Hobby drivers who crawl over boulders at walking pace want a 1/10 scale radio-controlled rock crawler that keeps its tyres on the ground where others lift a wheel. We are a specialist maker selling through model dealers. They stock few cars and expect to repair them at the counter, so every piece must be replaceable with hand tools. We sell the car as a built chassis with motor, steering and electronics; the buyer adds battery, body shell and transmitter.

It runs on wet grit and dusty rock at 0 to 35 °C, tumbles often and gets wedged at full throttle.

Our shop has lathes, mills, a router, a laser, a press brake, filament and resin printers and a small moulding press. Suppliers do castings, gear cutting, hardening, plating, anodising and sheet work.

| Item | Target or limit |
|---|---|
| Volume | 150 a year |
| Cost to make | 950 euros, for a shop price near 1,900 |
| Mass without battery and shell | 2.2 kg at most |
| Length and width, wheels ahead | 480 x 275 mm at most |
| Wheelbase, set by body shells | 312 mm |
| Wheels | 1.9 inch tyres, 118 mm across; 12 mm hexagon drive |
| Battery | two-cell, 7.4 V, XT60 plug, 150 g, 22 mm thick |
| Body shell | 100 g |
| Ground clearance, middle third of wheelbase | 60 mm or more |
| Tilt between axles before a tyre lifts | 20 degrees or more |
| Tilt between axles without damage | 40 degrees |
| Climb within the motor's continuous rating | 45 degree slope |
| Top speed | 1.5 m/s or more |
| Steering lock | 35 degrees or more each way |
| Weight on front wheels, ready to run | half or more |

**Design reasoning**

**What the rocks ask**

At the mass limit, with battery and shell, the car weighs 2.45 kg, or 24 N. On a 45 degree slope the wheels together need 24 × sin 45° × 0.059 m = 1.0 N m. That is the steady load. The hard one is a wedged wheel at full throttle: with both axles locked, one wheel can receive everything the motor gives. The third load is twist. A tyre lifts when the moment across an axle reaches half the weight times half the track. For a 1.9 kg chassis that is 9.3 N × 101 mm = 0.94 N m, and the suspension must give at least 20 degrees for it.

**A frame that is its own spring**

The usual answer is four oil shocks with links. At 50 mm off centre, with 20 degrees of tilt at each axle, each shock needs 2 × 50 × sin 20° = 34 mm of stroke, plus towers and about eight links. That works, but it spends money and puts mass high up. A stiff frame with a central swivel is simpler, but the body then flops unless something springs it. I let two long side rails be the springs.

The rails are 4 mm polycarbonate, 378 mm long and 79 mm over both. I put the elastic limit at 45 degrees, 31 at the rear and 14 at the front. The rear bushes, 37.5 mm off centre, then move 19.3 mm. Taken as a plain cantilever 142 mm long and 11 mm deep, the rear arm sees 3 × 2,300 × 19.3 × 5.5 / 142² = 36 MPa. Polycarbonate yields near 60. Aluminium of the same shape would see about 1,100 MPa and stay bent. I estimate 42 MPa at the worst place if nothing else gave, so the printed skid between the rails has only a 3.2 mm floor between two bars and twists with them. Rubber bushes on steel sleeves let the rail eyes rock in their axle brackets.

The rails can't hold the axles against drive torque alone. At the rear a V-shaped link runs from the skid to the top of the housing, 24 mm above the rail bushes. With the gearing below, a stall of the whole drive puts 1.15 × 3.75 × 0.9 = 3.9 N m on one axle, so each arm carries 3.9 / 0.024 / 2 = 81 N, and by estimate one alone up to 120 N at full twist. In reverse that is a push, so the arms are solid PETG; I estimate buckling near 160 N. At the front a 4 mm steel rod with ball ends runs under the driveshaft, about 20 mm from the line of the bushes, and carries about 190 N.

**Gearing for a crawl**

A 35 mm outrunner of 1,800 rpm a volt turns 13,300 rpm at 7.4 V. To keep 1.5 m/s under load I want about 2.2 m/s without it, which takes 37 to 1. The bevel gears in the axles give 30/8 = 3.75; the gearbox must give the rest. One pair with a 14-tooth pinion would need a 138-tooth wheel, 69 mm across. Two pairs of 14 and 44 teeth, module 0.5, give 9.88 in a case about 64 mm wide.

The motor gives 5.3 mN m an ampere. At 12 A continuous and 88% efficiency the output has 0.55 N m, and at 25 A 1.15 N m. The slope needs 1.0 / 3.75 = 0.27 N m, before the bevel gears' loss.

The output shaft passes right through the gearbox and drives both axles, with no centre differential. Each axle has a solid spool, because a differential would send the drive to whichever wheel hangs in the air. The price is scrubbing tyres in tight turns.

The gearbox leans nose down with the skid, so the front driveshaft's joints work at 17 degrees each. The rear ones work at 39 and 17, and the rear treads lead and lag by 1.7 mm, which soft tyres take up. The joints bind at about 46 degrees, so the rear upper one has little to spare.

At the front wheels' joints the worst case, leaving out the bevel gears' loss, is 1.15 × 3.75 = 4.3 N m on one wheel. The fork ears sit 4 mm off centre, so each takes 4.3 / 0.008 = 540 N, and up to 540 / cos 45° = 760 N at full lock. A 2 mm pin then sees 242 MPa in shear. Pins and barrels are hardened, and the half shafts and stub axles are bar bought at 35 HRC. The 625ZZ bearing behind each bevel pinion, rated 670 N static, only just bears a stall with the whole drive on one axle.

**Steering and weight at the front**

A servo on the frame would steer the wheels whenever the frame twists. I put it on the front axle, where its mass also helps the front share. A standard 3.5 N m servo with a 25 mm horn pulls 140 N square on and 190 N at the locks. Turning both tyres on flat rock takes about 7 N × 30 mm × 2 = 0.4 N m; the rest is for wedged wheels. Cheeks on the servo mount straddle the housing and take the thrust. The battery stands behind the servo, in a 25 mm bay with slots for straps.

Front hub carriers and knuckles are brass. The 36 mm disc on each knuckle weighs 38 g, against 12 in aluminium, and reaches into the rim. The sleeves that hold the rear wheel bearings are brass too, about 40 g each, which costs some of the front share. The kingpins lean back 32 degrees. At lock this tips the axle and twists the frame by about 7 degrees, even on flat ground.

**Making 150 a year**

The cost aim rules out large moulds. A mould at about 6,000 euros would put 40 euros on every gearbox case in the first year. So skid, rear link, braces, posts and servo mount are printed in PETG, and the gearbox case, its cover and the guard over the motor's bell in ASA, since the motor warms them. Rails are routed from polycarbonate sheet and tyre foams from foam sheet. Axle housings, their covers and the rail brackets are milled aluminium; rims, hubs and bead rings are turned. Shafts, tubes and joints are turned steel with milled forks; the driveshaft rods and cross blocks are sawn from bar. Spur gears are hobbed and case-hardened, with bearing seats reamed in a jig to hold the meshes. Only the elastic bush is moulded, sixteen to a car.

I buy the bevel sets, since we cut no bevel teeth, along with bearings, tyres, rod ends, motor, servo and electronics.

**Leads, assembly, service**

The three motor leads lie flat on the gearbox face, tied to a tongue of the case. The spinning bell starts 8 mm from that face and the leads are 2.4 mm thick, so 5.6 mm of air remains. They leave through a notch in the rim of the guard that covers the bell. The boards hang on their leads over and outside the left rail; for a run a long tie straps them and the loose accessory leads onto the gearbox. There is no switch or fuse: the controller cuts off on low voltage, current, heat and a lasting stall, and pulling the XT60 plug stops the car.

The gearbox goes together first and onto the skid, then the front link, the rails and the guard over the motor's bell. Each axle is built on the bench and hung with its link. Knuckles, front driveshaft, braces, servo and rods follow, then electronics and wheels. Machine screws without lock nuts have nylon patches, because liquid locker crazes polycarbonate. Four screws open the rear axle; at the front the drag link crosses the cover and comes off first. The gearbox cover has six screws, and the rear driveshaft's fork and the collar must come off before it.

**Check against the brief**

- Volume: met; the only mould is the elastic bush's, and that makes 2,400 a year.
- Cost: not costed; it must be priced against 950 euros before release. Printed pieces, rails in place of shocks and bought bevel sets serve it.
- Mass: 1.9 kg estimated, of 2.2; met, to be weighed.
- Size: 430 x 245 mm, within 480 x 275; met. The bumper ends behind the front of the tyres.
- Wheelbase, wheels: 312 mm, 1.9 inch beads, 12 mm hexagons; met.
- Battery and shell: a 25 mm bay for the 22 mm pack; met. The shell's two posts stand at opposite ends of a frame that twists, so how they hold it at full tilt is to be tested.
- Clearance: about 74 mm under the rails, against 60, which leaves 14 for sag; met with the loose accessory leads under the boards' tie. As they lie, they are cut to end about 79 mm up; 37 mm longer, they would hang to 42. But about 93 mm of them is free beyond their plug, so if they slip they can hang almost to the ground: they need a second tie, which isn't in the model yet. The clearance falls toward the front housing, where the link can catch.
- Tilt before a tyre lifts: 27 to 30 degrees estimated; to be tested.
- Tilt without damage: designed for 45 degrees; to be tested, with the rear arms under full torque.
- Slope: 0.27 / 0.9 = 0.30 N m of 0.55 used, with the bevel gears' loss; met for torque. Grip, and the motor's heat behind its guard, are to be tested.
- Speed: 360 rpm × 0.371 m = 2.2 m/s unloaded, against 1.5; on the flat the load takes far less than the third between them; met.
- Lock: 45 degrees right, 40 left about the kingpins, against 35; met there. Over the ground their lean and the tipped axle leave about 34 on the left, so that lock must go up a degree or two. At 45 the single joints make the front wheels surge, and they are close to binding. Only the buyer's transmitter sets these locks, so the knuckles need stops, still to be drawn.
- Front weight: by estimate the front axle with wheels and servo comes to 0.93 kg and the rear axle with wheels to 0.68, which puts 58% of the two in front against the half asked, and gearbox and battery sit ahead of the middle; met, to be weighed.
- Repair with hand tools: met. Pressed on, the motor pinion would have to be replaced with its motor, so it has a 6 mm boss with an M2 set screw on a flat of the shaft, which is 15 mm long for it. At 25 A the motor's 0.13 N m pushes on the screw's tip, 0.76 mm in radius, with about 170 N, which the thread bears. The boss is no wider than the roots of the teeth, so motor and pinion slide out past the first gear once the leads' tie is cut and the guard, the gearbox cover and two screws are off. Bearings are pressed in and need a drift; the motor's leads are soldered to the controller and need an iron.
- Wedged at full throttle: to be tested. The motor bears 25 A only briefly, and the pinions' head bearings have no margin. The controller is rated 40 A, and 40 / 25 = 1.6 times the stall load would overload those bearings and burn the windings, so it is set to limit the motor to 25 A and to shut off in a lasting stall, after a time to be found by test. The 25 A limit must come down or the bearings grow, since a rotor stopped dead adds to the stall load.
- Tumbles: to be tested. One tie holds the boards. If it slips, a bare spinning bell could cut a battery lead and, with no fuse, set the pack on fire. So a printed guard, screwed to the gearbox case, keeps all leads off the bell, and no car is sold without it. Its vents are 1 mm wide, narrower than the thinnest lead; how hot the motor runs behind it is to be tested. The driveshafts' forks are bare and could cut a lead too, so the second tie must hold the boards as well.
- Wet grit and 0 to 35 °C: to be tested. The servo is sealed to IP67 and the controller is splashproof, but the bearings have only shields and grease, and the receiver and regulator only open sleeves, whose ends must be sealed before release.

design.py (build123d, millimetres) builds the pieces and their assembly, and ends with product, the parts list, where each made piece names the folder of its shop programs. Its other words: bodies: what moves as one, the first standing still; joins: how the copies of a body hold; joints: a tree, each at 0 in the pose drawn; holds_by: the pair that keeps a setting, or hand, or load; lifted: off the floor for this move; loops: pins that close a linkage; couples: gears, screws, belts and cables; rolls: how it runs on the floor; cables: drawn only; order: each copy with the way it comes from, and how far; show: about six seconds of the product at work; comes_out: pulls right out; along: threaded on before the wire is fixed; flexes: a piece that bends as the hinge; in_place: wound, tied or threaded where it sits; limbs: a latch, tab or flap that bends as part of its piece; carries: the load of its use; yearly: how many are made in a year; spec: the ratings, loads, sizes and flows of such a product; turn: leaves its place by turning; drives: what moves each axis. Part 1 of 4:

FILE: design.py
import math

from build123d import *


# 1/10 rock crawler on a flexible polycarbonate frame. Frame sizes count from the rear axle: y forward, z up.
WHEELBASE = 312
HALF_TRACK = 101
CASTER = 32  # the kingpins lean back
STEER, LEFT_STEER = 45, 40
SCISSOR = 0.92
PITCH = -0.07
# The car's own weight (0.9 N m) twists the frame 30 degrees before a tyre lifts; a fall or a wedged wheel may take it on to 45, where the rails see half their yield stress.
REAR_TWIST, FRONT_TWIST = (-34, 28), (-11, 17)

# Shafts, pins, bearings and screws
SHAFT_BORE = 5  # standard for RC yokes, gears and wheel hexes
SHAFT_D = 4.98  # slides into bores and bearings
PIN_D, PIN_LEAD = 2, 0.35  # ISO 8734, hardened, m6
PIN_PRESS, PIN_PRESS_PLASTIC, PIN_RUN = 1.99, 1.98, 2.03  # reamed holes
PIN_SLOT_W, PIN_SLOT_DEPTH, PIN_SLOT_IN = 2.1, 2.2, 1.1  # a drive pin lies in the face of a gear or wheel hex
BEARING_OD, BEARING_W, BEARING_FLANGE_D, BEARING_FLANGE_T = 10, 4, 11.6, 0.8  # MF105ZZ, in the gearbox and at the rear wheels
BEARING_RING_D = 6.4  # shoulders of this size touch the inner ring only
# The static ratings of the next three match a stall of the servo, or of the motor with the whole drive on one axle
STOUT_OD, STOUT_FLANGE_D, STOUT_FLANGE_T, STOUT_RING_D = 13, 15, 1, 7.5  # F695ZZ, 430 N, at the front wheels and the pinions' tails
HEAD_BEARING_OD, HEAD_BEARING_W, HEAD_BEARING_RING_D = 16, 5, 8.5  # 625ZZ, 670 N, behind the pinions' teeth
SPOOL_BEARING_ID, SPOOL_BEARING_OD, SPOOL_BEARING_W, SPOOL_BEARING_RING_D = 8, 12, 3.5, 10  # MR128ZZ, 275 N
BEARING_SEAT_D, STOUT_SEAT_D, HEAD_SEAT_D, SPOOL_BEARING_SEAT_D = (d - 0.01 for d in (BEARING_OD, STOUT_OD, HEAD_BEARING_OD, SPOOL_BEARING_OD))  # N7
SHAFT_BUSH_BORE, SHAFT_BUSH_OD, SHAFT_BUSH_L, SHAFT_BUSH_WALL, SHAFT_BUSH_CH = SHAFT_BORE, 7, 5, 1.0, 0.6  # ISO 3547, in the end of each front tube
SCREW_PIN_THREAD_L, SCREW_PIN_L = 3, 11  # M3 x 2 x 11, the usual screw pin of RC yokes
CLIP_GROOVE_D, CLIP_GROOVE_W, CLIP_T = 4, 0.75, 0.7  # DIN 6799
COARSE = {2: 0.4, 2.5: 0.45, 3: 0.5, 4: 0.7}
CLEAR = {2: 2.4, 2.5: 2.9, 3: 3.4}
CLOSE = {2: 2.1, 2.5: 2.6}  # for screws that key a piece to its tube
PILOT = {2.5: 2.1, 3: 2.5}  # for thread-forming screws in printed pieces
EYE_HOLE, CLAMP_HOLE = 3.1, 3.2  # for M3 screws that locate, and that only clamp
HEAD_POCKET_D, HEAD_POCKET_L = 6.4, 1.8  # ISO 7380, M3
NUT_AF, NUT_T, NUT_PLAY = 5.5, 2.4, 0.3
DRIVE_HEX, DRIVE_HEX_BAR = 4.5, 4.4  # broached hole and what slides in it, across flats
HEX_MOUTH_D, HEX_TIP_D = 5.6, 3.8  # their lead-ins
EDGE = 0.3  # lead-ins and broken edges

# Rails
RAIL_T = 4
RAIL_X = 37.5
RAIL_HOLE, BRACE_SCREW_HOLE, BRACE_PIN_HOLE = CLEAR[3], 3.8, 2.8  # the rear brace rocks in its two
RAIL_BOSS_R = 6.3
RAIL_ROOTS = [(152, 34.5), (222, 20)]  # behind and ahead of these the rail is a spring
REAR_BUSH = (15, -2)  # low, for a long lever against the link
FRONT_BUSHES = [(-12, 6), (-23, 6)]  # from the front axle; they share the thrust that answers the front link
REAR_BRACE_AT, REAR_BRACE_LEAN = (8.5, 34), 8
RAIL_TIP, RAIL_TIP_RISE = (355, 29.5), 12
RAIL_OUTLINE = [  # y, z, corner radius; the rear arm runs straight and tapers from 11 deep to 7.5, for the axle's torque
    (-22, 7, 2.5), (-22, 13.5, 2.5), (-9, 16.5, 8), (2, 25, 10), (3, 39, 4.5), (14.5, 39, 4.5), (18.5, 2.3, 8), (146, 36.4, 60),
    (160, 42.5, 15), (222, 25.5, 40), (286, 12.5, 30), (305, 14.5, 10), (320, 27.2, 15), (354, 34.4, 2),
    (356, 24.6, 2), (324, 17.8, 10), (313, 9, 10), (304.5, -0.5, 5), (283.5, -0.5, 5), (277, 7.5, 10), (250, 11.5, 100), (218, 15, 40), (165, 29.9, 25),
    (25, -3.7, 10), (20.5, -8.5, 6), (8, -8.5, 6), (6.5, 7.5, 3)]
BUSH_HOLE, BUSH_D, BUSH_L, BUSH_FLANGE_D, BUSH_FACE_D, BUSH_FLANGE_T = 8, 8.4, 1.9, 10.5, 6.5, 1.6  # the flanges taper, so that the eyes rock freely
BUSH_SLEEVE_D = 4.5  # the screw is drawn tight on this steel sleeve, and the rubber never meets its thread

# Skid: y along it from its rear edge, z up from its top
SKID_AT, SKID_TILT = (156.5, 41), 15
SKID_L, SKID_T, SKID_BAR_T = 66, 3.2, 9  # a thin floor, which twists with the rails, between two bars
SKID_W = 2 * RAIL_X - RAIL_T
SKID_SCREWS_Y, SKID_SCREW_Z = [6, 17, 49, 60], -3.5
SKID_NUT_X, SKID_NUT_DEPTH = 30.6, 7
SKID_NOTCH_X, SKID_NOTCH_L = 28.3, 12
FOOT_SCREWS = [(8, 21.5), (8, 30.5)]  # hold the gearbox from below
FOOT_PILOT_L = 7.5

# Front link: it runs under the driveshaft and takes the front axle's torque, 190 N at a stall
SKID_BALL_AT, HOUSING_BALL_AT = (72, SKID_SCREW_Z), (15.5, -19.5)  # y and z on the skid, and on the housing
CLEVIS_T, CLEVIS_R, CLEVIS_RIB_L, CLEVIS_THROAT = 3, 4, 20, (5.2, 6.5)

# Rear link, braces and posts
LINK_W, LINK_EYE_R, LINK_H, LINK_CROWN, LINK_HOLE = 6, 5.5, 7.5, 2.5, 3.9  # the front eyes rock on their screws as the link twists
LINK_FRONT_X, LINK_REAR_X = 25, 7.5
LINK_STRAIGHT, LINK_BOW = 11, 2  # each end runs fore and aft for this length; between them the arms bow out
LINK_BRIDGE_AT, LINK_BRIDGE_W, LINK_BRIDGE_H, LINK_HUMP = 46, 6, 4, (5, 1.2)  # from the rear eyes
LINK_CHAMFER = 1  # along the top of the arms, which are solid against the thrust of a stall in reverse
LINK_RELIEF_D, LINK_RELIEF_AT = 12, (-12.2, 96, 1.2)  # a shallow flute in the left arm's inner face clears the driveshaft at full twist
LINK_RELIEF_RISE, LINK_RELIEF_SLANT = 18, 8  # it follows the shaft, up and to the left
BRACE_H, BRACE_HUB_D, BRACE_FLARE, BRACE_FLARE_L = 6.6, 14, 1.2, (7, 11)
BRACE_PIN_AT, BRACE_EAR_R, BRACE_EAR_T, BRACE_EAR_BACK = (4, -7), 3, 5, 0.5  # a pin in the left rail keeps the post upright, and leaves the right rail free to twist
BRACE_PLAY = 0.4  # the front brace rides on its locked screws with this play at each face of a rail, so that the frame can twist
O_RING_BORE, O_RING_CORD, O_RING_GAP = 3, 1.5, 1.2  # squeezed by a fifth, they let the rear brace rock on the rails without rattling
POST_PILOT_L = 12.5
BUMPER_H, BUMPER_T, BUMPER_LEG_L, BUMPER_LEG_T, BUMPER_LIP_T, BUMPER_LIP_L = 10, 5, 24, 3.6, 1.6, 2
BUMPER_SCREWS_Y = [-9.5, -19]
REAR_POST_D, REAR_POST_HEAD_D, REAR_POST_L, REAR_POST_CUP_D = 13, 14.5, 20, 8.4
FRONT_POST_D, FRONT_POST_FOOT_D, FRONT_POST_L, FRONT_POST_PIN_D, FRONT_POST_PIN_L = 10, 11.5, 27, 6, 6

# Gearbox: x across, y up from the skid
GEARBOX_AT = 36
CASE_L, CASE_WALL, COVER_T = 19, 4, 4
CASE_RELIEF = 0.8  # the case stands on a narrow foot, so that the skid can twist under it
CASE_OUTLINE = [(-29.5, CASE_RELIEF, 1), (-5, CASE_RELIEF), (-4, 0), (20, 0), (21, CASE_RELIEF), (30, CASE_RELIEF, 1), (30, 42.8, 17), (-23, 29.5, 2), (-29.5, 23)]
COVER_SCREWS = [(-27.2, 25.8), (-1, 31.8), (22.5, 30), (26.5, 4), (-7.5, 3.8), (-25, 4)]
COVER_PINS, COVER_PIN_IN = [(-9, 30), (23, 10)], 5  # dowels keep the cover's bearings in line with the case's
COVER_BOSS, GREASE_SCREW_UP = (27, 14, 2.5), 10  # behind the motor, and above the output
CASE_EAR_R = 3.4
MODULE, PINION_TEETH, GEAR_TEETH, SHIFT, BACKLASH = 0.5, 14, 44, 0.3, 0.04
GEAR_CENTRES = MODULE * (PINION_TEETH + GEAR_TEETH) / 2
PINION_TIP_D, GEAR_TIP_D = MODULE * (PINION_TEETH + 2 + 2 * SHIFT), MODULE * (GEAR_TEETH + 2 - 2 * SHIFT)
GEAR_W, GEAR_BOSS, GEAR_ROOM_D = 5.6, 0.4, 24
GEAR_SLOT_L = 12.4
OUTPUT_AT, LAYSHAFT_ANGLE, MOTOR_ANGLE = Vector(-15.5, 16.5), 3, 15
LAYSHAFT_AT = OUTPUT_AT + Vector(GEAR_CENTRES, 0).rotate(Axis.Z, LAYSHAFT_ANGLE)
MOTOR_AT = LAYSHAFT_AT + Vector(GEAR_CENTRES, 0).rotate(Axis.Z, MOTOR_ANGLE)
FIRST_GEAR_Z, SECOND_GEAR_Z = 10.9, 12.1  # their slotted faces
SHOULDER_D = 5.6
COLLAR_D, COLLAR_L = 14.5, 3
OUTPUT_ENDS = (-0.3, CASE_L + COVER_T + COLLAR_L + 0.3)  # where the two yokes begin
MOTOR_D, MOTOR_L, MOTOR_BASE_T, MOTOR_BELL_L, MOTOR_SHAFT_D, MOTOR_HOLES = 35, 21, 4, 13, 3.175, 19  # 28 mm stator, 1/8 inch shaft
MOTOR_SPIGOT_D, MOTOR_SPIGOT_L, MOTOR_SEAT_D = 8.98, 1.5, 9  # the boss of its front bearing sets the first mesh
MOTOR_SHAFT_L, MOTOR_FLAT = 15, 1  # from the motor's face, and from its axis
MOTOR_PINION_BORE, PINION_BOSS_D, PINION_BOSS_L = 3.2, 6, 4  # a set screw in the boss bears on the shaft's flat; no wider than the teeth's roots, it lets the first gear slide past
MOTOR_NOTCH_AT, MOTOR_NOTCH_R = MOTOR_D / 2 - 1, 5.5  # four in the motor's base
PHASE_D, PHASE_ANGLE = 2.4, 135  # the three 16 AWG leads leave by the upper left notch, side by side and flat on the case's face
ANCHOR_AT, ANCHOR_W, ANCHOR_T = 24, 7, 3  # from the motor's axis; the leads are tied down on this tongue of the case, clear of the bell
ANCHOR_HEAD_AT, ANCHOR_HEAD_L, ANCHOR_HEAD_W = ANCHOR_AT + 2.5, 2, 10  # its head keeps the tie on
LEAD_TIE_W, LEAD_TIE_T, LEAD_TIE_HEAD, LEAD_SQUEEZE = 2.5, 1, (4.7, 3.6, 5), 0.2  # drawn tight, it bites into the leads' silicone
TIE_W, TIE_T, TIE_L = 3.8, 1.2, 122
GUARD_D, GUARD_T, GUARD_GAP, GUARD_UP = 40.8, 1.6, 1.5, 1.1  # keeps all leads off the spinning bell, and stays clear of the twisting skid
GUARD_SCREWS, GUARD_EAR_R, GUARD_EAR_T, GUARD_ROOT_T = [(-5.5, 3.6), (29.5, 37.5)], 3.2, 2.5, 8  # on either side of the bell
GUARD_NOTCH, GUARD_VENT_W = (9, 3), 1  # the motor's leads pass the notch; the vents are narrower than the thinnest lead

# Universal joints: the cross is the origin, the pin lies along x, the hub toward -z
# A barrel passes through one fork and the block, a pin through the other fork, block and barrel; a set screw in the barrel bears in the pin's waist
FORK_D, FORK_GAP, FORK_DEPTH, FORK_BACK, FORK_NECK, EAR_W, EAR_R = 10, 6, 5.5, 7.6, 10.6, 5, 2
CROSS_W, CROSS_L = 5.8, 5
BARREL_D, BARREL_RUN = 3.17, 3.2  # hardened and ground, in reamed holes
WAIST_D, WAIST_L, CROSS_SCREW_L = 1.7, 1.85, 4
YOKE_L, YOKE_GRIP, YOKE_PIN_IN = 13, 7, 3.5
SLIP_YOKE_L, SLIP_YOKE_PIN_AT, SLEEVE_D = 21, 14, 8
SLIP_YOKE_NECK_D, SLIP_YOKE_NECK_L = 7.4, 5
SLEEVE_BORE, SLEEVE_HEX_L, SLEEVE_AF = 5.4, 13, 7.2
REAR_SLEEVE_L, FRONT_SLEEVE_L = 74, 36
REAR_ROD_L, FRONT_ROD_L, ROD_FROM = 80, 44, 7

# Axles: x along the tubes, y along the pinion
# The gearbox leans away from the rear axle, so that shaft's joints work at 39 and 17 degrees; the soft tyres take up the 1.7 mm by which their treads lead and lag
REAR_PINION_RISE, FRONT_PINION_RISE = 8, 15
HOUSING_X, HOUSING_Z, HOUSING_BACK, HOUSING_FRONT, HOUSING_CORE_X = 14, 15, 10.5, 17, 10.5
HOUSING_NOSE_R, HOUSING_SIDE_R = 11, 6
SOCKET_D, SOCKET_BORE, SOCKET_X, RIB_T, RIB_H = 15, 12.1, 21, 2.5, 11  # the spool's bearing slides down the bore to its seat
TUBE_SCREW_X, TUBE_PAD_W = 17.5, 6  # one screw from below keys each tube in its socket
SNOUT_D, SNOUT_FROM, SNOUT_STEP, SNOUT_TIP_D, SNOUT_Y = 20, 15, 19.5, 16, 27.5
ROOM_X, ROOM_R = 8.4, 2.6
ROOM_STEPS = [(6.5, 13.2), (10, 11), (13, 8.4)]  # floor, half height
HEAD_BEARING_Y = ROOM_STEPS[-1][0]
SPOOL_BEARING_X, SPOOL_LIP_D = 9.2, 11  # each spool bearing is pressed against a lip
SHIM_D, SHIM_T = 10, 1  # a shim at each end of the spool; trading thickness between them sets the bevel gears' backlash
LID_SCREWS = [(x, z) for x in (-11.3, 11.3) for z in (-11.5, 11.5)]
LID_T, LID_R, LID_THREAD_L = 1.5, 2.5, 5.2
LID_BULGE, LID_POCKET = (-5, 8.4, 19, 5), (-4.8, 5.4, 15.6, 2.6)  # x, width, height, depth
LID_RIBS_X, LID_RIB_T, LID_RIB_L, LID_RIB_H = [2, 5.7, 9.4], 1.2, 17, 3.2
TAB_AT, TAB_R = (4, 21.5), 4
TAB_T = 2 * LINK_REAR_X - LINK_W - 2 * BUSH_FLANGE_T
MOUNT_SCREW_AT, MOUNT_THREAD_L = (11.2, 0.5), 9  # from the front axle; upright, so that a driver passes the servo mount's bar
BEVEL_MODULE, BEVEL_PINION_TEETH, BEVEL_RING_TEETH, BEVEL_FACE, BEVEL_SHIFT = 0.8, 8, 30, 3.8, 0.45
RING_WEB_Z, RING_BACK_Z = 3.6, 6.4
SPOOL_D, SPOOL_SEAT_D, SPOOL_FLATS, SPOOL_FLATS_CUT = 10, 9.4, 8.1, 8.06
TUBE_D, TUBE_BORE, TUBE_COLLAR_D, TUBE_COLLAR_L = 10, 5.6, 13.6, 1.2
TUBE_FROM, TUBE_PLAY = SPOOL_BEARING_X + SPOOL_BEARING_W, 0.03
TUBE_TURNED_D = BEARING_SEAT_D - TUBE_PLAY
REAR_TUBE_TO, FRONT_TUBE_TO = 80, 62.3
HALF_SHAFT_FROM, HALF_SHAFT_HEX_L = 0.5, 13
BRACKET_EAR_T, BRACKET_EAR_R, BRACKET_WEB_Y, BRACKET_UNDER, BRACKET_SCREW_X = 2.8, 4.6, 3.5, 8, 3.4
BRACKET_GAP = RAIL_T + 2 * BUSH_FLANGE_T + 0.1
BRACKET_W = BRACKET_GAP + 2 * BRACKET_EAR_T
STOP_RING_D, STOP_RING_L = 14, 5
BRASS_D, BRASS_FROM = 15.5, 53
LIP_T, LIP_AT, LIP_ROOM_D, LIP_RUN_OUT, END_FLOAT = 1, 3.9, 9.8, 0.6, 0.2  # behind the sleeve's bearing; keeps the half shaft in by its clip
CLAMP_L, CLAMP_H, CLAMP_Y, CLAMP_END, CLAMP_SLIT, CLAMP_CUT = 7, 6.5, 10.4, 13.4, 1.5, 0.8

# Steering: x outward from the kingpin, z along it
KINGPIN_X = 71
HUB_GAP, CARRIER_GAP = 8.9, 7.9  # from the kingpin to the knuckle's bearing face, and to the carrier's face
CARRIER_ARM_W, CARRIER_ARM_Z, CARRIER_ARM_ROOT = 8, (6.5, 9.5), 13
CARRIER_BOSS_L, CARRIER_BOSS_Y, CARRIER_LIP_D = 5.6, (9, 8), 7.5  # a screw behind and one ahead; the tube runs through to the lip
KNUCKLE_PLATE_Z, KNUCKLE_Y, KNUCKLE_LOBE_R = (9.7, 14.4), 10, 5
KNUCKLE_DISC_D, KNUCKLE_DISC_X = 36, (11.9, 16.9)
KNUCKLE_NOSE_D = 17  # carries the outer bearing deep into the wheel
ARM_L, ARM_R, ARM_Z, ARM_BEND_Y, ARM_BEND_T = 24, 4.5, (3.5, 7.5), (12, 18.5), 2
KINGPIN_HOLE, KINGPIN_D, KINGPIN_L = 4.5, 4.45, 5
BALL_D, BALL_L, BALL_FLANGE_D, BALL_FLANGE_T, EYE_D, EYE_W, SHANK_D = 6.4, 7, 5.5, 0.5, 9, 3, 6  # M4 rod ends with balls for M3 screws
ROD_END_L, ROD_END_SHANK_L, ROD_END_THREAD_L, ROD_END_OFFSET, ROD_END_HEX = 18, 9, 7.5, 5, (6.2, 3)
CLEVIS_W = BALL_L + 2 * CLEVIS_T
STEERING_ROD_D, ROD_THREAD_L, ROD_SPARE_L = 4, 6, 4  # thread within the rod end, and outside it for the jam nut
SERVO_L, SERVO_W, SERVO_BELOW, SERVO_ABOVE, SERVO_EAR_L, SERVO_EAR_T = 40, 20, 29, 8.2, 54, 2.5  # standard size servo
SERVO_HOLES, SERVO_AXIS_X, SERVO_SPLINE_Z, SERVO_GROMMET = (48, 10), -10, (10.2, 14.2), (3, 5, 3.5)
SPLINE_D, SPLINE_ROOT_D, SPLINE_TEETH, SPLINE_PLAY = 5.92, 5.4, 25, 0.02
SERVO_Y, SERVO_Z = 12, 30  # its ears, from the front axle
HORN_R, HORN_HUB_D, HORN_T, HORN_ARM_T, HORN_TIP_R = 25, 10.5, 8.5, 3.5, 3.5
HORN_TRIM = 4  # lengthens the drag link, so that a stall pulls alike at both locks, 190 N at most, far from dead centre
HORN_SOCKET_L, HORN_WEB_T = 3.6, 2  # the screw draws the web onto the spline's end
MOUNT_FLOOR_T, MOUNT_X, MOUNT_BAR_X, MOUNT_BAR_T, MOUNT_BAR_L, MOUNT_PLAY = 2.5, 27.5, 30, 4.7, 8, 0.3
MOUNT_WALL_L, MOUNT_SHELF_X, MOUNT_SHELF_L, MOUNT_NOTCH = (14, 26), 19, 54, (18, 18)
MOUNT_FOOT_Y = -2.5
MOUNT_CHEEK_T, MOUNT_CHEEK_Y, MOUNT_CHEEK_DEPTH, MOUNT_CHEEK_PLAY = 8, -7, 6.5, 0.1  # cheeks straddle the housing and take the steering's thrust
MOUNT_LIP_T, MOUNT_LIP_H, STRAP_SLOT = 2, 6, (6, 2)  # a two-cell pack stands across the shelf between servo and lips, with a strap round each prong

# Electrics: length, height and thickness of each sleeved unit
CONTROLLER, REGULATOR, RECEIVER, SLEEVE_T = (24, 17, 8), (25, 11, 6), (25, 11, 7), 0.4
BUNDLE_AT, BUNDLE_ANGLE, WRAP_X, WRAP_W = (-58, 205, 113), 38, 3, 4.8
CONTROLLER_AT, CONTROLLER_ANGLE = (-38, 223, 112), 35
PLUG, PLUG_PITCH, PLUG_AT, PLUG_ANGLE = (16, 15.6, 8.2), 7.2, (-14, 230, 107), 40  # XT60
RED_PLUG, RED_PLUG_AT, RED_PLUG_ANGLE = (13, 5, 3), (-72, 177, 97), 60

# Wheels: z outward from the middle of the tyre
TYRE_R, TYRE_LUGS = 59, 28  # long and short lugs in turn
BEAD_R, BEAD_Z, BEAD_STRETCH = 24, (12.6, 15), 0.5  # 1.9 inch bead; the tyre is stretched onto it
TYRE_SECTION = [(30, 15, 2), (37, 20, 12), (53.5, 20, 11)]
TYRE_CROWN = (56.5, 0, 60)
TYRE_INSIDE, TYRE_INSIDE_CROWN = [(30.5, 12.6, 3), (37.7, 18, 10), (51.8, 18, 9)], (54.5, 0, 58)
LUG_ROOT = [(49, 17.3), (52, 14), (53.5, 10.5)]  # lies within the wall
LONG_LUG = [(54.3, 6), (55.4, 6), (58.3, 7.6), (57.7, 12.2), (55.4, 12.3), (55, 13.5), (57.1, 14.1), (54.6, 19), (51.2, 21.4), (49.4, 20.2), (48.4, 21.3), (41.5, 21.3), (40, 19), (44.5, 19), *LUG_ROOT]
SHORT_LUG = [(54, 8.5), (55.2, 8.5), (58, 9.3), (57.2, 13.6), (54.8, 13.6), (54.2, 14.8), (56.4, 15.6), (53.8, 19.8), (50.4, 21.4), (45.5, 21.3), (44.5, 19), *LUG_ROOT]
LUG_W, CROWN_BLOCK, CROWN_BLOCK_Z, CROWN_BLOCK_H = 6.4, (9, 5.6), 2.9, 4.3
RIM_WEB_T, RIM_BORE_R, RIM_LIP_R, RIM_LIP_T, BEAD_SQUEEZE = 2, 22, 29, 1.8, 0.5
RIM_SCREWS, RIM_SCREW_R, RIM_WINDOW_R, RIM_WINDOW_D = 6, 11.5, 17, 7
BEAD_RING_R = 27
FOAM_D, FOAM_W = 105, 25  # a ring of sheet foam carries the crown
HUB_FLANGE_D, HUB_FLANGE_T, HUB_PILOT_D, HUB_PILOT_Z, HUB_BORE = 30, 4, 17, 1, 5.1
HEX_AF, HEX_CORNER_D, HEX_BACK, HEX_Z, HEX_SLOT_L = 12, 13.2, -6.3, -1.5, 11.4  # 12 mm wheel hex, slotted for a loose pin
HEX_PIN_Z = HEX_BACK + PIN_SLOT_IN
STUB_THREAD_Z = (-0.5, 7.5)  # M4
BEARING_END_Z = HEX_BACK - 0.1  # the outer face of each wheel's outer bearing
KNUCKLE_NOSE_X = HALF_TRACK + BEARING_END_Z - STOUT_FLANGE_T - KINGPIN_X

BASE = (Align.CENTER, Align.CENTER, Align.MIN)
SIDES = (-1, 1)


def outline(points, plane=Plane.XY):
    """A sketch through the points (u, v) or (u, v, corner radius), facing the way that its plane does."""
    corners = [tuple(p[:2]) for p in points]
    if sum(a[0] * b[1] - b[0] * a[1] for a, b in zip(corners, corners[1:] + corners[:1])) < 0:
        corners.reverse()
    with BuildSketch(plane) as sketch:
        Polygon(*corners, align=None)
        for u, v, radius in (p for p in points if len(p) == 3):
            fillet(sketch.vertices().sort_by_distance((u, v, 0))[0], radius)
    return sketch.sketch


def both_sides(points, column=0):
    """The points and, in reverse, their mirror images."""
    return [*points, *(tuple(-v if k == column else v for k, v in enumerate(p)) for p in reversed(points))]


def turned(section):
    """Adds a half section (radius, z), revolved about z."""
    revolve(outline(section, Plane.XZ), Axis.Z)


def hole(at, along, d, depth):
    with Locations(Plane(at, z_dir=along)):
        Cylinder(d / 2, depth, align=BASE, mode=Mode.SUBTRACT)


def cross_hole(at, along, d, length=FORK_D + 4):
    hole(Vector(at) - Vector(along) * length / 2, along, d, length)


def lead_in(at, along, mouth):
    """A 90 degree countersink."""
    with Locations(Plane(at, z_dir=along)):
        Cone(mouth / 2, mouth / 2 - 1, 1, align=BASE, mode=Mode.SUBTRACT)


def seat_hole(at, along, d, depth):
    hole(at, along, d, depth)
    lead_in(at, along, d + 2 * EDGE)


def tapped_hole(at, along, d, depth):
    """A blind thread, drilled three pitches deeper."""
    hole(at, along, d, depth)
    hole(at, along, d - COARSE[d], depth + 3 * COARSE[d])


def ring(bore, d, z0, z1, edge=EDGE):
    """Half section of a ring whose outer edges are broken."""
    return [(bore / 2, z0), (d / 2 - edge, z0), (d / 2, z0 + edge), (d / 2, z1 - edge), (d / 2 - edge, z1), (bore / 2, z1)]


def hexagon(across_flats, z=0):
    with BuildSketch(Plane.XY.offset(z)) as sketch:
        RegularPolygon(across_flats / 2, 6, major_radius=False)
    return sketch.sketch


def cut_flats(across_flats, z0, z1):
    """Six flats on a round shaft."""
    with BuildSketch(Plane.XY.offset(z0)) as waste:
        Circle(across_flats)
        RegularPolygon(across_flats / 2, 6, major_radius=False, mode=Mode.SUBTRACT)
    extrude(waste.sketch, z1 - z0, mode=Mode.SUBTRACT)


def on_plane(frame, y, z):
    """The place (y, z) of a frame, seen from the side."""
    p = (frame * Pos(0, y, z)).position
    return p.Y, p.Z


SKID_FRAME = Pos(0, *SKID_AT) * Rot(-SKID_TILT, 0, 0)
BUMPER_FRAME = Pos(0, *RAIL_TIP) * Rot(RAIL_TIP_RISE, 0, 0)
BRACE_FRAME = Pos(0, *REAR_BRACE_AT) * Rot(-REAR_BRACE_LEAN, 0, 0)
RAIL_SKID_HOLES = [on_plane(SKID_FRAME, y, SKID_SCREW_Z) for y in SKID_SCREWS_Y]
RAIL_HOLES = {RAIL_HOLE: [*RAIL_SKID_HOLES, *(on_plane(BUMPER_FRAME, y, 0) for y in BUMPER_SCREWS_Y)],
              BRACE_SCREW_HOLE: [REAR_BRACE_AT], BRACE_PIN_HOLE: [on_plane(BRACE_FRAME, *BRACE_PIN_AT)]}
RAIL_BUSH_HOLES = [REAR_BUSH, *((WHEELBASE + y, z) for y, z in FRONT_BUSHES)]


# ---------------------------------------------------------------- frame

def make_side_rail():
    """Lies as on the router: x is the car's y, y its z."""
    with BuildPart() as rail:
        with BuildSketch():
            add(outline(RAIL_OUTLINE))
            with Locations(*RAIL_SKID_HOLES):
                Circle(RAIL_BOSS_R)
            for d, places in RAIL_HOLES.items():
                with Locations(*places):
                    Circle(d / 2, mode=Mode.SUBTRACT)
            with Locations(*RAIL_BUSH_HOLES):
                Circle(BUSH_HOLE / 2, mode=Mode.SUBTRACT)
        extrude(amount=RAIL_T / 2, both=True)
    return rail.part


BUSH_SECTION = [(BUSH_SLEEVE_D / 2, -BUSH_L), (BUSH_D / 2 - EDGE, -BUSH_L), (BUSH_D / 2, EDGE - BUSH_L), (BUSH_D / 2, 0), (BUSH_FLANGE_D / 2, 0),
                (BUSH_FLANGE_D / 2, BUSH_FLANGE_T / 2), (BUSH_FACE_D / 2, BUSH_FLANGE_T), (BUSH_SLEEVE_D / 2, BUSH_FLANGE_T)]


def make_elastic_bush():
    with BuildPart() as bush:
        turned(BUSH_SECTION)
    return bush.part


def bush_sleeve_section(eye_w):
    return ring(EYE_HOLE, BUSH_SLEEVE_D, -eye_w / 2 - BUSH_FLANGE_T, eye_w / 2 + BUSH_FLANGE_T, 0.15)


def make_rail_bush_sleeve():
    with BuildPart() as sleeve:
        turned(bush_sleeve_section(RAIL_T))
    return sleeve.part


def make_link_bush_sleeve():
    with BuildPart() as sleeve:
        turned(bush_sleeve_section(LINK_W))
    return sleeve.part


def make_skid():
    ball_y, ball_z = SKID_BALL_AT
    rib = [(ball_y - CLEVIS_RIB_L, 0), (ball_y - CLEVIS_RIB_L, -SKID_T), (ball_y - CLEVIS_R, ball_z - CLEVIS_R), (ball_y + CLEVIS_R, ball_z - CLEVIS_R, 3.5), (ball_y + CLEVIS_R, 0, 1)]
    with BuildPart() as skid:
        extrude(outline(both_sides([(SKID_NOTCH_X, SKID_NOTCH_L), (SKID_NOTCH_X, 0, 1), (SKID_W / 2, 0, 1), (SKID_W / 2, SKID_L, 1)])), -SKID_BAR_T)
        with Locations((0, 0, -SKID_T)):
            Box(2 * SKID_NOTCH_X, SKID_L, SKID_BAR_T, align=(Align.CENTER, Align.MIN, Align.MAX), mode=Mode.SUBTRACT)
        for s in SIDES:  # the front link's clevis
            extrude(outline(rib, Plane.YZ.offset(s * BALL_L / 2)), s * CLEVIS_T)
        cross_hole((0, ball_y, ball_z), (1, 0, 0), CLAMP_HOLE, CLEVIS_W)
        with Locations(*[(s * (SKID_NUT_X + (NUT_T - NUT_PLAY) / 2), y) for s in SIDES for y in SKID_SCREWS_Y]):  # each nut drops onto a floor, in line with its screw
            Box(NUT_T + NUT_PLAY, NUT_AF + NUT_PLAY, 2 * SKID_NUT_DEPTH, mode=Mode.SUBTRACT)
        for s in SIDES:
            for y in SKID_SCREWS_Y:
                hole((s * SKID_W / 2, y, SKID_SCREW_Z), (-s, 0, 0), CLEAR[3], SKID_W / 2 - SKID_NOTCH_X - (0 if y < SKID_NOTCH_L else 0.6))
        for x, y in FOOT_SCREWS:
            hole((x, y, 0), (0, 0, -1), CLAMP_HOLE, SKID_T)
    return skid.part


def link_arms():
    """Both arms of the rear link, under their crown."""
    r, top = LINK_EYE_R, LINK_H - LINK_EYE_R
    spine = [(LINK_REAR_X, 0), (LINK_REAR_X, LINK_STRAIGHT, 50), ((LINK_REAR_X + LINK_FRONT_X) / 2 + LINK_BOW, LINK_L / 2, 1000),
             (LINK_FRONT_X, LINK_L - LINK_STRAIGHT, 50), (LINK_FRONT_X, LINK_L)]
    with BuildPart(mode=Mode.PRIVATE) as arms:
        with BuildSketch(Plane.YZ):
            with BuildLine():
                Polyline((0, top), (0, -r), (LINK_L, -r), (LINK_L, top))
                ThreePointArc((LINK_L, top), (LINK_L / 2, top + LINK_CROWN), (0, top))
            make_face()
        extrude(amount=LINK_FRONT_X + LINK_W, both=True)
        with BuildSketch():
            for s in SIDES:
                edges = [[(s * (x + k * LINK_W / 2), *rest) for x, *rest in spine] for k in SIDES]
                add(outline(edges[0] + edges[1][::-1]))
        extrude(amount=2 * r, both=True, mode=Mode.INTERSECT)
    return arms.part


def make_rear_link():
    """The rear eyes are the origin; the flat underside lies on the print bed."""
    r, (hump_w, hump_h) = LINK_EYE_R, LINK_HUMP
    with BuildPart() as link:
        add(link_arms())
        chamfer(link.edges().filter_by(lambda edge: edge.bounding_box().min.Z > 0 and edge.bounding_box().size.Y > 1), LINK_CHAMFER)
        for x, y, way in ((LINK_REAR_X, 0, -1), (LINK_FRONT_X, LINK_L, 1)):
            with BuildSketch(*(Plane.YZ.offset(s * x) for s in SIDES)):
                with Locations((y, 0)):
                    Circle(r)
                add(outline([(y, 0), (y, -r), (y + way * r * 0.414, -r), (y + way * r * 0.707, -r * 0.707)]))
            extrude(amount=LINK_W / 2, both=True)
        bridge_x = LINK_REAR_X + (LINK_FRONT_X - LINK_REAR_X) * (LINK_BRIDGE_AT - LINK_STRAIGHT) / (LINK_L - 2 * LINK_STRAIGHT)
        deck = LINK_BRIDGE_H - r
        bridge = both_sides([(bridge_x, -r), (bridge_x, deck), (hump_w / 2 + hump_h, deck), (hump_w / 2, deck + hump_h, 1)])
        extrude(outline(bridge, Plane.XZ.offset(-LINK_BRIDGE_AT)), LINK_BRIDGE_W / 2, both=True)
        with Locations(Pos(LINK_RELIEF_AT) * Rot(0, 0, LINK_RELIEF_SLANT) * Rot(LINK_RELIEF_RISE - 90, 0, 0)):
            Cylinder(LINK_RELIEF_D / 2, LINK_L, mode=Mode.SUBTRACT)
        cross_hole((0, 0, 0), (1, 0, 0), BUSH_HOLE, SKID_W)
        cross_hole((0, LINK_L, 0), (1, 0, 0), LINK_HOLE, SKID_W)
    return link.part


BRACE_END = SKID_W / 2 - O_RING_GAP
BRACE_EAR_X = BRACE_EAR_BACK - BRACE_END


def make_rear_brace():
    h, flat = BRACE_H / 2, BRACE_H / 2 * math.tan(math.radians(22.5))
    stations = both_sides([(BRACE_END, BRACE_FLARE / 2), (BRACE_END - BRACE_FLARE_L[0], BRACE_FLARE / 2), (BRACE_END - BRACE_FLARE_L[1], 0)])
    with BuildPart() as brace:
        loft([outline(both_sides(both_sides([(flat + wider, h), (h + wider, flat)], 1)), Plane.YZ.offset(x)) for x, wider in stations], ruled=True)
        Cylinder(BRACE_HUB_D / 2, BRACE_H)
        with BuildSketch(Plane.YZ.offset(BRACE_EAR_X)):
            SlotCenterPoint(Vector(BRACE_PIN_AT) / 2, BRACE_PIN_AT, 2 * BRACE_EAR_R)
        extrude(amount=BRACE_EAR_T)
        hole((BRACE_EAR_X, *BRACE_PIN_AT), (1, 0, 0), PIN_PRESS_PLASTIC, BRACE_EAR_T)
        cross_hole((0, 0, 0), (0, 0, 1), CLEAR[3])
        for s in SIDES:
            hole((s * BRACE_END, 0, 0), (-s, 0, 0), PILOT[3], 10)
    return brace.part


def make_front_brace():
    """The rails' tips are the origin."""
    inside, outside = SKID_W / 2 - BRACE_PLAY, SKID_W / 2 + RAIL_T + 2 * BRACE_PLAY
    leg, lip, back = inside - BUMPER_LEG_T, outside + BUMPER_LIP_T, 2 * BRACE_PLAY
    plan = [(leg, back, 5), (leg, -BUMPER_LEG_L), (inside, -BUMPER_LEG_L), (inside, back), (outside, back), (outside, -BUMPER_LIP_L), (lip, -BUMPER_LIP_L), (lip, back + BUMPER_T, 3)]
    with BuildPart() as brace:
        extrude(outline(both_sides(plan)), BUMPER_H / 2, both=True)
        for y in BUMPER_SCREWS_Y:
            cross_hole((0, y, 0), (1, 0, 0), CLEAR[3], SKID_W)
    return brace.part


def make_rear_post():
    r, head, cup = REAR_POST_D / 2, REAR_POST_HEAD_D / 2, REAR_POST_CUP_D / 2
    with BuildPart() as post:
        turned([(0, 0), (r, 0), (r, REAR_POST_L - 7), (head, REAR_POST_L - 5), (head, REAR_POST_L - 0.6), (head - 0.6, REAR_POST_L),
                (cup, REAR_POST_L), (cup, REAR_POST_L - 2.4), (0, REAR_POST_L - 2.4)])  # the cup takes the body shell's magnet
        hole((0, 0, 0), (0, 0, 1), PILOT[3], POST_PILOT_L)
    return post.part


def make_front_post():
    r, foot, pin, top = FRONT_POST_D / 2, FRONT_POST_FOOT_D / 2, FRONT_POST_PIN_D / 2, FRONT_POST_L + FRONT_POST_PIN_L
    with BuildPart() as post:
        turned([(0, 0), (foot, 0), (foot, 12), (r, 13), (r, FRONT_POST_L), (pin, FRONT_POST_L), (pin, top - 0.6), (pin - 0.6, top), (0, top)])
        hole((0, 0, 0), (0, 0, 1), PILOT[3], POST_PILOT_L)
        cross_hole((0, 0, FRONT_POST_L + FRONT_POST_PIN_L / 2), (1, 0, 0), 2)  # for a body clip
    return post.part


MOUNT_FLOOR_Z = SERVO_Z - SERVO_W / 2
MOUNT_BAR_Z = SERVO_Z + SERVO_W / 2 + MOUNT_PLAY
MOUNT_POST_AT = (0, SERVO_Y - MOUNT_BAR_L / 2, MOUNT_BAR_Z + MOUNT_BAR_T)
SERVO_SCREWS = [(s * SERVO_HOLES[0] / 2, k * SERVO_HOLES[1] / 2) for s in SIDES for k in SIDES]
FRONT_HOUSING_FRAME = Rot(0, 0, 180) * Rot(FRONT_PINION_RISE, 0, 0)
MOUNT_SEATS = [Pos(s * MOUNT_SCREW_AT[0], MOUNT_SCREW_AT[1], MOUNT_FLOOR_Z - HEAD_POCKET_L) for s in SIDES]
MOUNT_THREADS = [Plane(FRONT_HOUSING_FRAME.inverse() * seat) for seat in MOUNT_SEATS]


def make_servo_mount():
    """The middle of the front axle is the origin."""
    under, rear = MOUNT_FLOOR_Z - MOUNT_FLOOR_T, SERVO_Y - MOUNT_SHELF_L
    seat_z = lambda y, z=HOUSING_Z: z / math.cos(math.radians(FRONT_PINION_RISE)) - y * math.tan(math.radians(FRONT_PINION_RISE))
    notch_x, notch_y, wall_y = MOUNT_NOTCH[0] / 2, rear + MOUNT_NOTCH[1], SERVO_Y - MOUNT_WALL_L[1]
    prong_x, cheek_z = (notch_x + MOUNT_SHELF_X) / 2, HOUSING_Z - MOUNT_CHEEK_DEPTH
    with BuildPart() as mount:
        shelf = [(notch_x, notch_y, 3), (notch_x, rear), (MOUNT_SHELF_X, rear), (MOUNT_SHELF_X, wall_y), (MOUNT_X, wall_y), (MOUNT_X, SERVO_Y)]
        extrude(outline(both_sides(shelf), Plane.XY.offset(under)), MOUNT_FLOOR_T)
        for s in SIDES:
            with Locations((s * prong_x, rear, under)):
                Box(MOUNT_SHELF_X - notch_x, MOUNT_LIP_T, MOUNT_FLOOR_T + MOUNT_LIP_H, align=(Align.CENTER, Align.MAX, Align.MIN))
            with Locations(*[(s * prong_x, y, under) for y in (rear + STRAP_SLOT[1], SERVO_Y - SERVO_BELOW - STRAP_SLOT[1])]):
                Box(*STRAP_SLOT, MOUNT_FLOOR_T, align=BASE, mode=Mode.SUBTRACT)
        wall = [(SERVO_Y, under), (wall_y, under), (wall_y, MOUNT_FLOOR_Z + 2), (SERVO_Y - MOUNT_WALL_L[0], MOUNT_BAR_Z, 6), (SERVO_Y, MOUNT_BAR_Z)]
        for s in SIDES:
            extrude(outline(wall, Plane.YZ.offset(s * MOUNT_X)), -s * (MOUNT_X - SERVO_L / 2 - MOUNT_PLAY))
        extrude(outline(both_sides([(MOUNT_BAR_X, MOUNT_BAR_Z), (MOUNT_BAR_X, MOUNT_BAR_Z + MOUNT_BAR_T, 2)]), Plane.XZ.offset(-SERVO_Y)), MOUNT_BAR_L)
        extrude(outline([(MOUNT_FOOT_Y, under), (MOUNT_FOOT_Y, seat_z(MOUNT_FOOT_Y)), (SERVO_Y, seat_z(SERVO_Y)), (SERVO_Y, under)], Plane.YZ), HOUSING_X + MOUNT_CHEEK_PLAY, both=True)  # sits on the housing
        cheek = [(MOUNT_CHEEK_Y, under), (MOUNT_CHEEK_Y, seat_z(MOUNT_CHEEK_Y, cheek_z)), (SERVO_Y, seat_z(SERVO_Y, cheek_z)), (SERVO_Y, under)]
        for s in SIDES:
            extrude(outline(cheek, Plane.YZ.offset(s * (HOUSING_X + MOUNT_CHEEK_PLAY))), s * MOUNT_CHEEK_T)
        with Locations(FRONT_HOUSING_FRAME):  # the housing's ribs lie in these notches
            Box(2 * MOUNT_X, RIB_T + 2 * MOUNT_PLAY, RIB_H + MOUNT_PLAY, align=BASE, mode=Mode.SUBTRACT)
        with Locations((-SERVO_L / 2, 0, SERVO_Z)):  # the lead's grommet slides in here
            Box(SERVO_GROMMET[0] + 2 * MOUNT_PLAY, MOUNT_SHELF_L, SERVO_GROMMET[1] + 2 * MOUNT_PLAY, mode=Mode.SUBTRACT)
        for x, z in SERVO_SCREWS:
            hole((x, SERVO_Y, SERVO_Z + z), (0, -1, 0), PILOT[3], 9)
        for seat in MOUNT_SEATS:
            hole(seat.position, (0, 0, -1), CLAMP_HOLE, 6)
            hole(seat.position, (0, 0, 1), HEAD_POCKET_D, HEAD_POCKET_L)
        hole(MOUNT_POST_AT, (0, 0, -1), CLEAR[3], MOUNT_POST_AT[2])  # runs on through the floor, for the key
        hole((0, MOUNT_POST_AT[1], MOUNT_BAR_Z + HEAD_POCKET_L), (0, 0, -1), 6, MOUNT_BAR_Z)
    return mount.part


# ---------------------------------------------------------------- gears

def flank(module, teeth, shift, addendum, dedendum, backlash):
    """One involute flank of a tooth on +x: root, foot, middle and tip."""
    pitch_r, angle = module * teeth / 2, math.radians(20)
    base_r, root_r, tip_r = pitch_r * math.cos(angle), pitch_r + module * (shift - dedendum), pitch_r + module * (shift + addendum)
    involute = lambda a: math.tan(a) - a
    half = (math.pi / 2 + 2 * shift * math.tan(angle) - backlash / module) / teeth + involute(angle)
    foot_r = max(base_r, root_r + 0.3 * module)
    turns = [(r, half - involute(math.acos(base_r / r))) for r in (foot_r, (foot_r + tip_r) / 2, tip_r)]
    turns.insert(0, (root_r, turns[0][1] + 0.15 * module / root_r))
    return [Vector(r * math.cos(a), r * math.sin(a)) for r, a in turns]


def spur_teeth(teeth, shift, z):
    side = flank(MODULE, teeth, shift, 1, 1.25, BACKLASH)
    tooth = [Vector(p.X, -p.Y) for p in side] + side[::-1]
    with BuildLine() as pitch:
        Line(*tooth[:2])
        ThreePointArc(*tooth[1:4])
        Line(*tooth[3:5])
        ThreePointArc(*tooth[4:7])
        Polyline(*tooth[6:], tooth[0].rotate(Axis.Z, 360 / teeth))
    with BuildSketch(Plane.XY.offset(z)) as sketch:
        make_face([edge.rotate(Axis.Z, 360 * k / teeth) for k in range(teeth) for edge in pitch.edges()])
    return sketch.sketch


def bevel_teeth(teeth, mate, shift, start):
    """Adds straight bevel teeth whose apex is the origin."""
    cone, reach = math.atan2(teeth, mate), BEVEL_MODULE * math.hypot(teeth, mate) / 2
    virtual, toe = teeth / math.cos(cone), 1 - BEVEL_FACE / reach
    side = flank(BEVEL_MODULE, virtual, shift, 0.92, 1.3, 0.08)
    on_cone = lambda r, y=0: Vector(r * math.cos(cone), y, reach / math.cos(cone) - r * math.sin(cone))
    heel = [on_cone(p.X, -p.Y) for p in side] + [on_cone(p.X, p.Y) for p in side[::-1]]
    tooth = Solid.make_loft([Wire.make_polygon([p * f for p in heel]) for f in (toe, 1)], ruled=True)
    add([tooth.rotate(Axis.Z, start + 360 * k / teeth) for k in range(teeth)])

def root_cone(teeth, mate, shift):
    """Toe and heel (radius, z) of a bevel gear's root cone."""
    cone, reach = math.atan2(teeth, mate), BEVEL_MODULE * math.hypot(teeth, mate) / 2
    drop = BEVEL_MODULE * (1.15 - shift)
    r, z = reach * math.sin(cone) - drop * math.cos(cone), reach * math.cos(cone) + drop * math.sin(cone)
    return [(r * f, z * f) for f in (0.99 - BEVEL_FACE / reach, 1.005)]


# ---------------------------------------------------------------- gearbox

def case_outline():
    with BuildSketch() as sketch:
        add(outline(CASE_OUTLINE))
        with Locations(COVER_SCREWS[0]):
            Circle(CASE_EAR_R)
        with Locations(OUTPUT_AT, LAYSHAFT_AT):
            Circle(BEARING_SEAT_D / 2, mode=Mode.SUBTRACT)
    return sketch.sketch


MOTOR_SCREWS = [MOTOR_AT + Vector(0, s * MOTOR_HOLES / 2) for s in SIDES]
GREASE_SCREW_AT = OUTPUT_AT + Vector(0, GREASE_SCREW_UP)
PHASE_FRAME = Pos(MOTOR_AT) * Rot(0, 0, PHASE_ANGLE)  # x runs out along the motor's leads


def make_gearbox_case():
    stem, head = ANCHOR_W / 2, ANCHOR_HEAD_W / 2
    anchor = [(MOTOR_D / 2 - 2, stem), (ANCHOR_HEAD_AT, stem), (ANCHOR_HEAD_AT, head, 0.5), (ANCHOR_HEAD_AT + ANCHOR_HEAD_L, head, 1)]
    with BuildPart() as case:
        extrude(case_outline(), CASE_L)
        extrude(outline(both_sides(anchor, 1), Plane(PHASE_FRAME)), ANCHOR_T)  # flush with the motor's face, so it lies on the print bed
        with BuildSketch():  # the bell's guard stands on this flange
            with Locations(MOTOR_AT):
                Circle(GUARD_D / 2)
            with Locations(LAYSHAFT_AT):
                Circle(BEARING_SEAT_D / 2, mode=Mode.SUBTRACT)
        extrude(amount=ANCHOR_T)
        upper = Vector(*GUARD_SCREWS[1])
        with BuildSketch():  # an ear for its upper screw
            SlotCenterPoint((MOTOR_AT + upper) / 2, upper, 2 * GUARD_EAR_R)
        extrude(amount=GUARD_ROOT_T)
        with BuildSketch(Plane.XY.offset(CASE_WALL)):
            with Locations(OUTPUT_AT, LAYSHAFT_AT):
                Circle(GEAR_ROOM_D / 2)
            with Locations(MOTOR_AT):
                SlotCenterToCenter(MOTOR_HOLES - 2.5, PINION_TIP_D + 1.7, rotation=90)
        extrude(amount=CASE_L, mode=Mode.SUBTRACT)
        seat_hole(MOTOR_AT, (0, 0, 1), MOTOR_SEAT_D, CASE_WALL)
        for at in (OUTPUT_AT, LAYSHAFT_AT):
            lead_in(at + (0, 0, CASE_WALL), (0, 0, -1), BEARING_SEAT_D + 2 * EDGE)
        for x, y in COVER_PINS:
            hole((x, y, CASE_L), (0, 0, -1), PIN_PRESS_PLASTIC, COVER_PIN_IN + 1)
        for at in MOTOR_SCREWS:
            hole(at, (0, 0, 1), CLEAR[3], CASE_WALL)
        for x, y in COVER_SCREWS:
            hole((x, y, CASE_L), (0, 0, -1), PILOT[2.5], 9)
        for x, y in GUARD_SCREWS:
            hole((x, y, 0), (0, 0, 1), PILOT[2.5], GUARD_ROOT_T - 1)
        for x, y in FOOT_SCREWS:
            hole((x, 0, GEARBOX_AT - y), (0, 1, 0), PILOT[3], FOOT_PILOT_L)
    return case.part


def make_gearbox_cover():
    with BuildPart() as cover:
        extrude(case_outline(), COVER_T)
        with BuildSketch(Plane.XY.offset(COVER_T)):
            with Locations(MOTOR_AT):
                SlotOverall(*COVER_BOSS[:2], rotation=90)
        extrude(amount=COVER_BOSS[2])
        for at in (OUTPUT_AT, LAYSHAFT_AT):
            lead_in(at, (0, 0, 1), BEARING_SEAT_D + 2 * EDGE)
        for x, y in COVER_PINS:
            hole((x, y, 0), (0, 0, 1), PIN_RUN, COVER_T)
        hole(GREASE_SCREW_AT, (0, 0, 1), PILOT[2.5], COVER_T)
        for x, y in COVER_SCREWS:
            hole((x, y, 0), (0, 0, 1), CLEAR[2.5], COVER_T)
    return cover.part


def make_bell_guard():
    """Stands on the case's face, toward -z."""
    r, room, hang = GUARD_D / 2, MOTOR_L + GUARD_GAP, (Align.CENTER, Align.CENTER, Align.MAX)
    lower, upper = (Vector(*at) for at in GUARD_SCREWS)
    with BuildPart() as guard:
        with BuildSketch():  # both ears
            SlotCenterPoint((lower + upper) / 2, upper, 2 * GUARD_EAR_R)
        extrude(amount=-GUARD_EAR_T)
        with Locations(MOTOR_AT):
            Cylinder(r, room + GUARD_T, align=hang)
            Cylinder(r - GUARD_T, room, align=hang, mode=Mode.SUBTRACT)
        with Locations(MOTOR_AT + (0, 0, -room)), PolarLocations(11, 16):
            Box(10, GUARD_VENT_W, 4 * GUARD_T, mode=Mode.SUBTRACT)
        with Locations(MOTOR_AT + (0, 0, -14)), PolarLocations(r, 24):
            Box(4 * GUARD_T, GUARD_VENT_W, 12, mode=Mode.SUBTRACT)
        with Locations(PHASE_FRAME):
            Box(2 * r, GUARD_NOTCH[0], 2 * GUARD_NOTCH[1], align=(Align.MIN, Align.CENTER, Align.CENTER), mode=Mode.SUBTRACT)
        with Locations((0, GUARD_UP, 0)):
            Box(4 * r, r, 4 * r, align=(Align.CENTER, Align.MAX, Align.CENTER), mode=Mode.SUBTRACT)
        for x, y in GUARD_SCREWS:
            hole((x, y, 0), (0, 0, -1), CLEAR[2.5], GUARD_EAR_T)
    return guard.part


def make_output_collar():
    with BuildPart() as collar:
        turned(ring(SHAFT_BORE + 0.2, COLLAR_D, 0, COLLAR_L, 0.8))
    return collar.part


def make_motor_pinion():
    with BuildPart() as pinion:
        extrude(spur_teeth(PINION_TEETH, SHIFT, 0), GEAR_W)
        Cylinder(PINION_BOSS_D / 2, GEAR_W + PINION_BOSS_L, align=BASE)
        hole((0, 0, 0), (0, 0, 1), MOTOR_PINION_BORE, GEAR_W + PINION_BOSS_L)
        hole((0, 0, GEAR_W + PINION_BOSS_L / 2), (1, 0, 0), 2, PINION_BOSS_D)  # for the set screw
    return pinion.part


def make_spur_gear():
    with BuildPart() as gear:
        extrude(spur_teeth(GEAR_TEETH, -SHIFT, 0), GEAR_W)
        Cylinder(BEARING_RING_D / 2, GEAR_W + GEAR_BOSS, align=BASE)
        hole((0, 0, 0), (0, 0, 1), SHAFT_BORE, GEAR_W + GEAR_BOSS)
        with BuildSketch():  # takes the drive pin
            SlotOverall(GEAR_SLOT_L, PIN_SLOT_W)
        extrude(amount=PIN_SLOT_DEPTH, mode=Mode.SUBTRACT)
    return gear.part


def shaft_end(z, way):
    """The chamfered end of a 5 mm shaft, from the axis outward."""
    return [(0, z), (SHAFT_D / 2 - EDGE, z), (SHAFT_D / 2, z + way * EDGE)]


def step(z, d0, d1):
    return [(d0 / 2, z), (d1 / 2, z)]


LAYSHAFT_TEETH_Z = (FIRST_GEAR_Z + 0.1, SECOND_GEAR_Z + GEAR_W)
LAYSHAFT_SECTION = [*shaft_end(0.5, 1), *step(LAYSHAFT_TEETH_Z[0], SHAFT_D, SHOULDER_D), *step(LAYSHAFT_TEETH_Z[1] + GEAR_BOSS, SHOULDER_D, SHAFT_D),
                    *shaft_end(CASE_L + COVER_T - 0.5, -1)[::-1]]
LAYSHAFT_PIN_Z = FIRST_GEAR_Z - PIN_SLOT_IN
OUTPUT_SECTION = [*shaft_end(OUTPUT_ENDS[0] - YOKE_GRIP, 1), *step(CASE_WALL + BEARING_FLANGE_T + 0.1, SHAFT_D, SHOULDER_D),
                  *step(SECOND_GEAR_Z - 0.1, SHOULDER_D, SHAFT_D), *shaft_end(OUTPUT_ENDS[1] + YOKE_GRIP, -1)[::-1]]
OUTPUT_PINS_Z = [OUTPUT_ENDS[0] - YOKE_PIN_IN, SECOND_GEAR_Z + PIN_SLOT_IN, OUTPUT_ENDS[1] + YOKE_PIN_IN]


def make_layshaft():
    with BuildPart() as shaft:
        turned(LAYSHAFT_SECTION)
        extrude(spur_teeth(PINION_TEETH, SHIFT, LAYSHAFT_TEETH_Z[0]), LAYSHAFT_TEETH_Z[1] - LAYSHAFT_TEETH_Z[0])
        cross_hole((0, 0, LAYSHAFT_PIN_Z), (1, 0, 0), PIN_RUN)
    return shaft.part


def make_output_shaft():
    with BuildPart() as shaft:
        turned(OUTPUT_SECTION)
        for z in OUTPUT_PINS_Z:
            cross_hole((0, 0, z), (1, 0, 0), PIN_RUN)
    return shaft.part


# ---------------------------------------------------------------- driveshafts

FORK_TOP = [(FORK_D / 2, EAR_W / 2), (0, EAR_W / 2)]


def cut_fork(bore):
    """Cuts two round-ended ears from a turned head."""
    with BuildSketch(Plane.YZ) as waste:
        with Locations((0, FORK_D - FORK_DEPTH)):
            Rectangle(2 * FORK_D, 2 * FORK_D)
        add(outline(both_sides([(EAR_W / 2, -FORK_D), (EAR_W / 2, EAR_W / 2, EAR_R)])), mode=Mode.SUBTRACT)
    extrude(waste.sketch, FORK_D, both=True, mode=Mode.SUBTRACT)
    with Locations((0, 0, -FORK_DEPTH)):
        Box(FORK_GAP, 2 * FORK_D, FORK_D, align=BASE, mode=Mode.SUBTRACT)
    cross_hole((0, 0, 0), (1, 0, 0), bore)


HUB_YOKE_SECTION = [(0, -YOKE_L), (BEARING_RING_D / 2, -YOKE_L), (FORK_D / 2, 0.8 - YOKE_L), *FORK_TOP]


def slim_yoke_section(length, neck_d=SLEEVE_D):
    neck = step(SLIP_YOKE_NECK_L - length, neck_d, SLEEVE_D) if neck_d < SLEEVE_D else []
    return [(0, -length), (neck_d / 2 - 0.5, -length), (neck_d / 2, 1.5 - length), *neck, (SLEEVE_D / 2, -FORK_NECK), (FORK_D / 2, -FORK_BACK), *FORK_TOP]


def make_hub_yoke():
    with BuildPart() as yoke:
        turned(HUB_YOKE_SECTION)
        cut_fork(PIN_RUN)
        hole((0, 0, -YOKE_L), (0, 0, 1), SHAFT_BORE, YOKE_L)
        cross_hole((0, 0, YOKE_PIN_IN - YOKE_L), (1, 0, 0), PIN_RUN)
        hole((0, 0, YOKE_PIN_IN - YOKE_L), (-1, 0, 0), 3, FORK_D)  # for the screw pin
    return yoke.part


def make_slip_yoke():
    with BuildPart() as yoke:
        turned(slim_yoke_section(SLIP_YOKE_L, SLIP_YOKE_NECK_D))
        cut_fork(BARREL_RUN)
        extrude(hexagon(DRIVE_HEX), -SLIP_YOKE_L, mode=Mode.SUBTRACT)
        lead_in((0, 0, -SLIP_YOKE_L), (0, 0, 1), HEX_MOUTH_D)
        cross_hole((0, 0, -SLIP_YOKE_PIN_AT), (0, 1, 0), PIN_PRESS)
    return yoke.part


def shaft_sleeve(length):
    with BuildPart() as sleeve:
        turned(slim_yoke_section(length))
        cut_flats(SLEEVE_AF, -length, -FORK_NECK)
        cut_fork(BARREL_RUN)
        extrude(hexagon(DRIVE_HEX), -length, mode=Mode.SUBTRACT)
        lead_in((0, 0, -length), (0, 0, 1), HEX_MOUTH_D)
        hole((0, 0, 0), (0, 0, -1), SLEEVE_BORE, sleeve_bore_depth(length))
    return sleeve.part


def sleeve_bore_depth(length):
    return min(length - SLEEVE_HEX_L, 7.5 * SLEEVE_BORE)
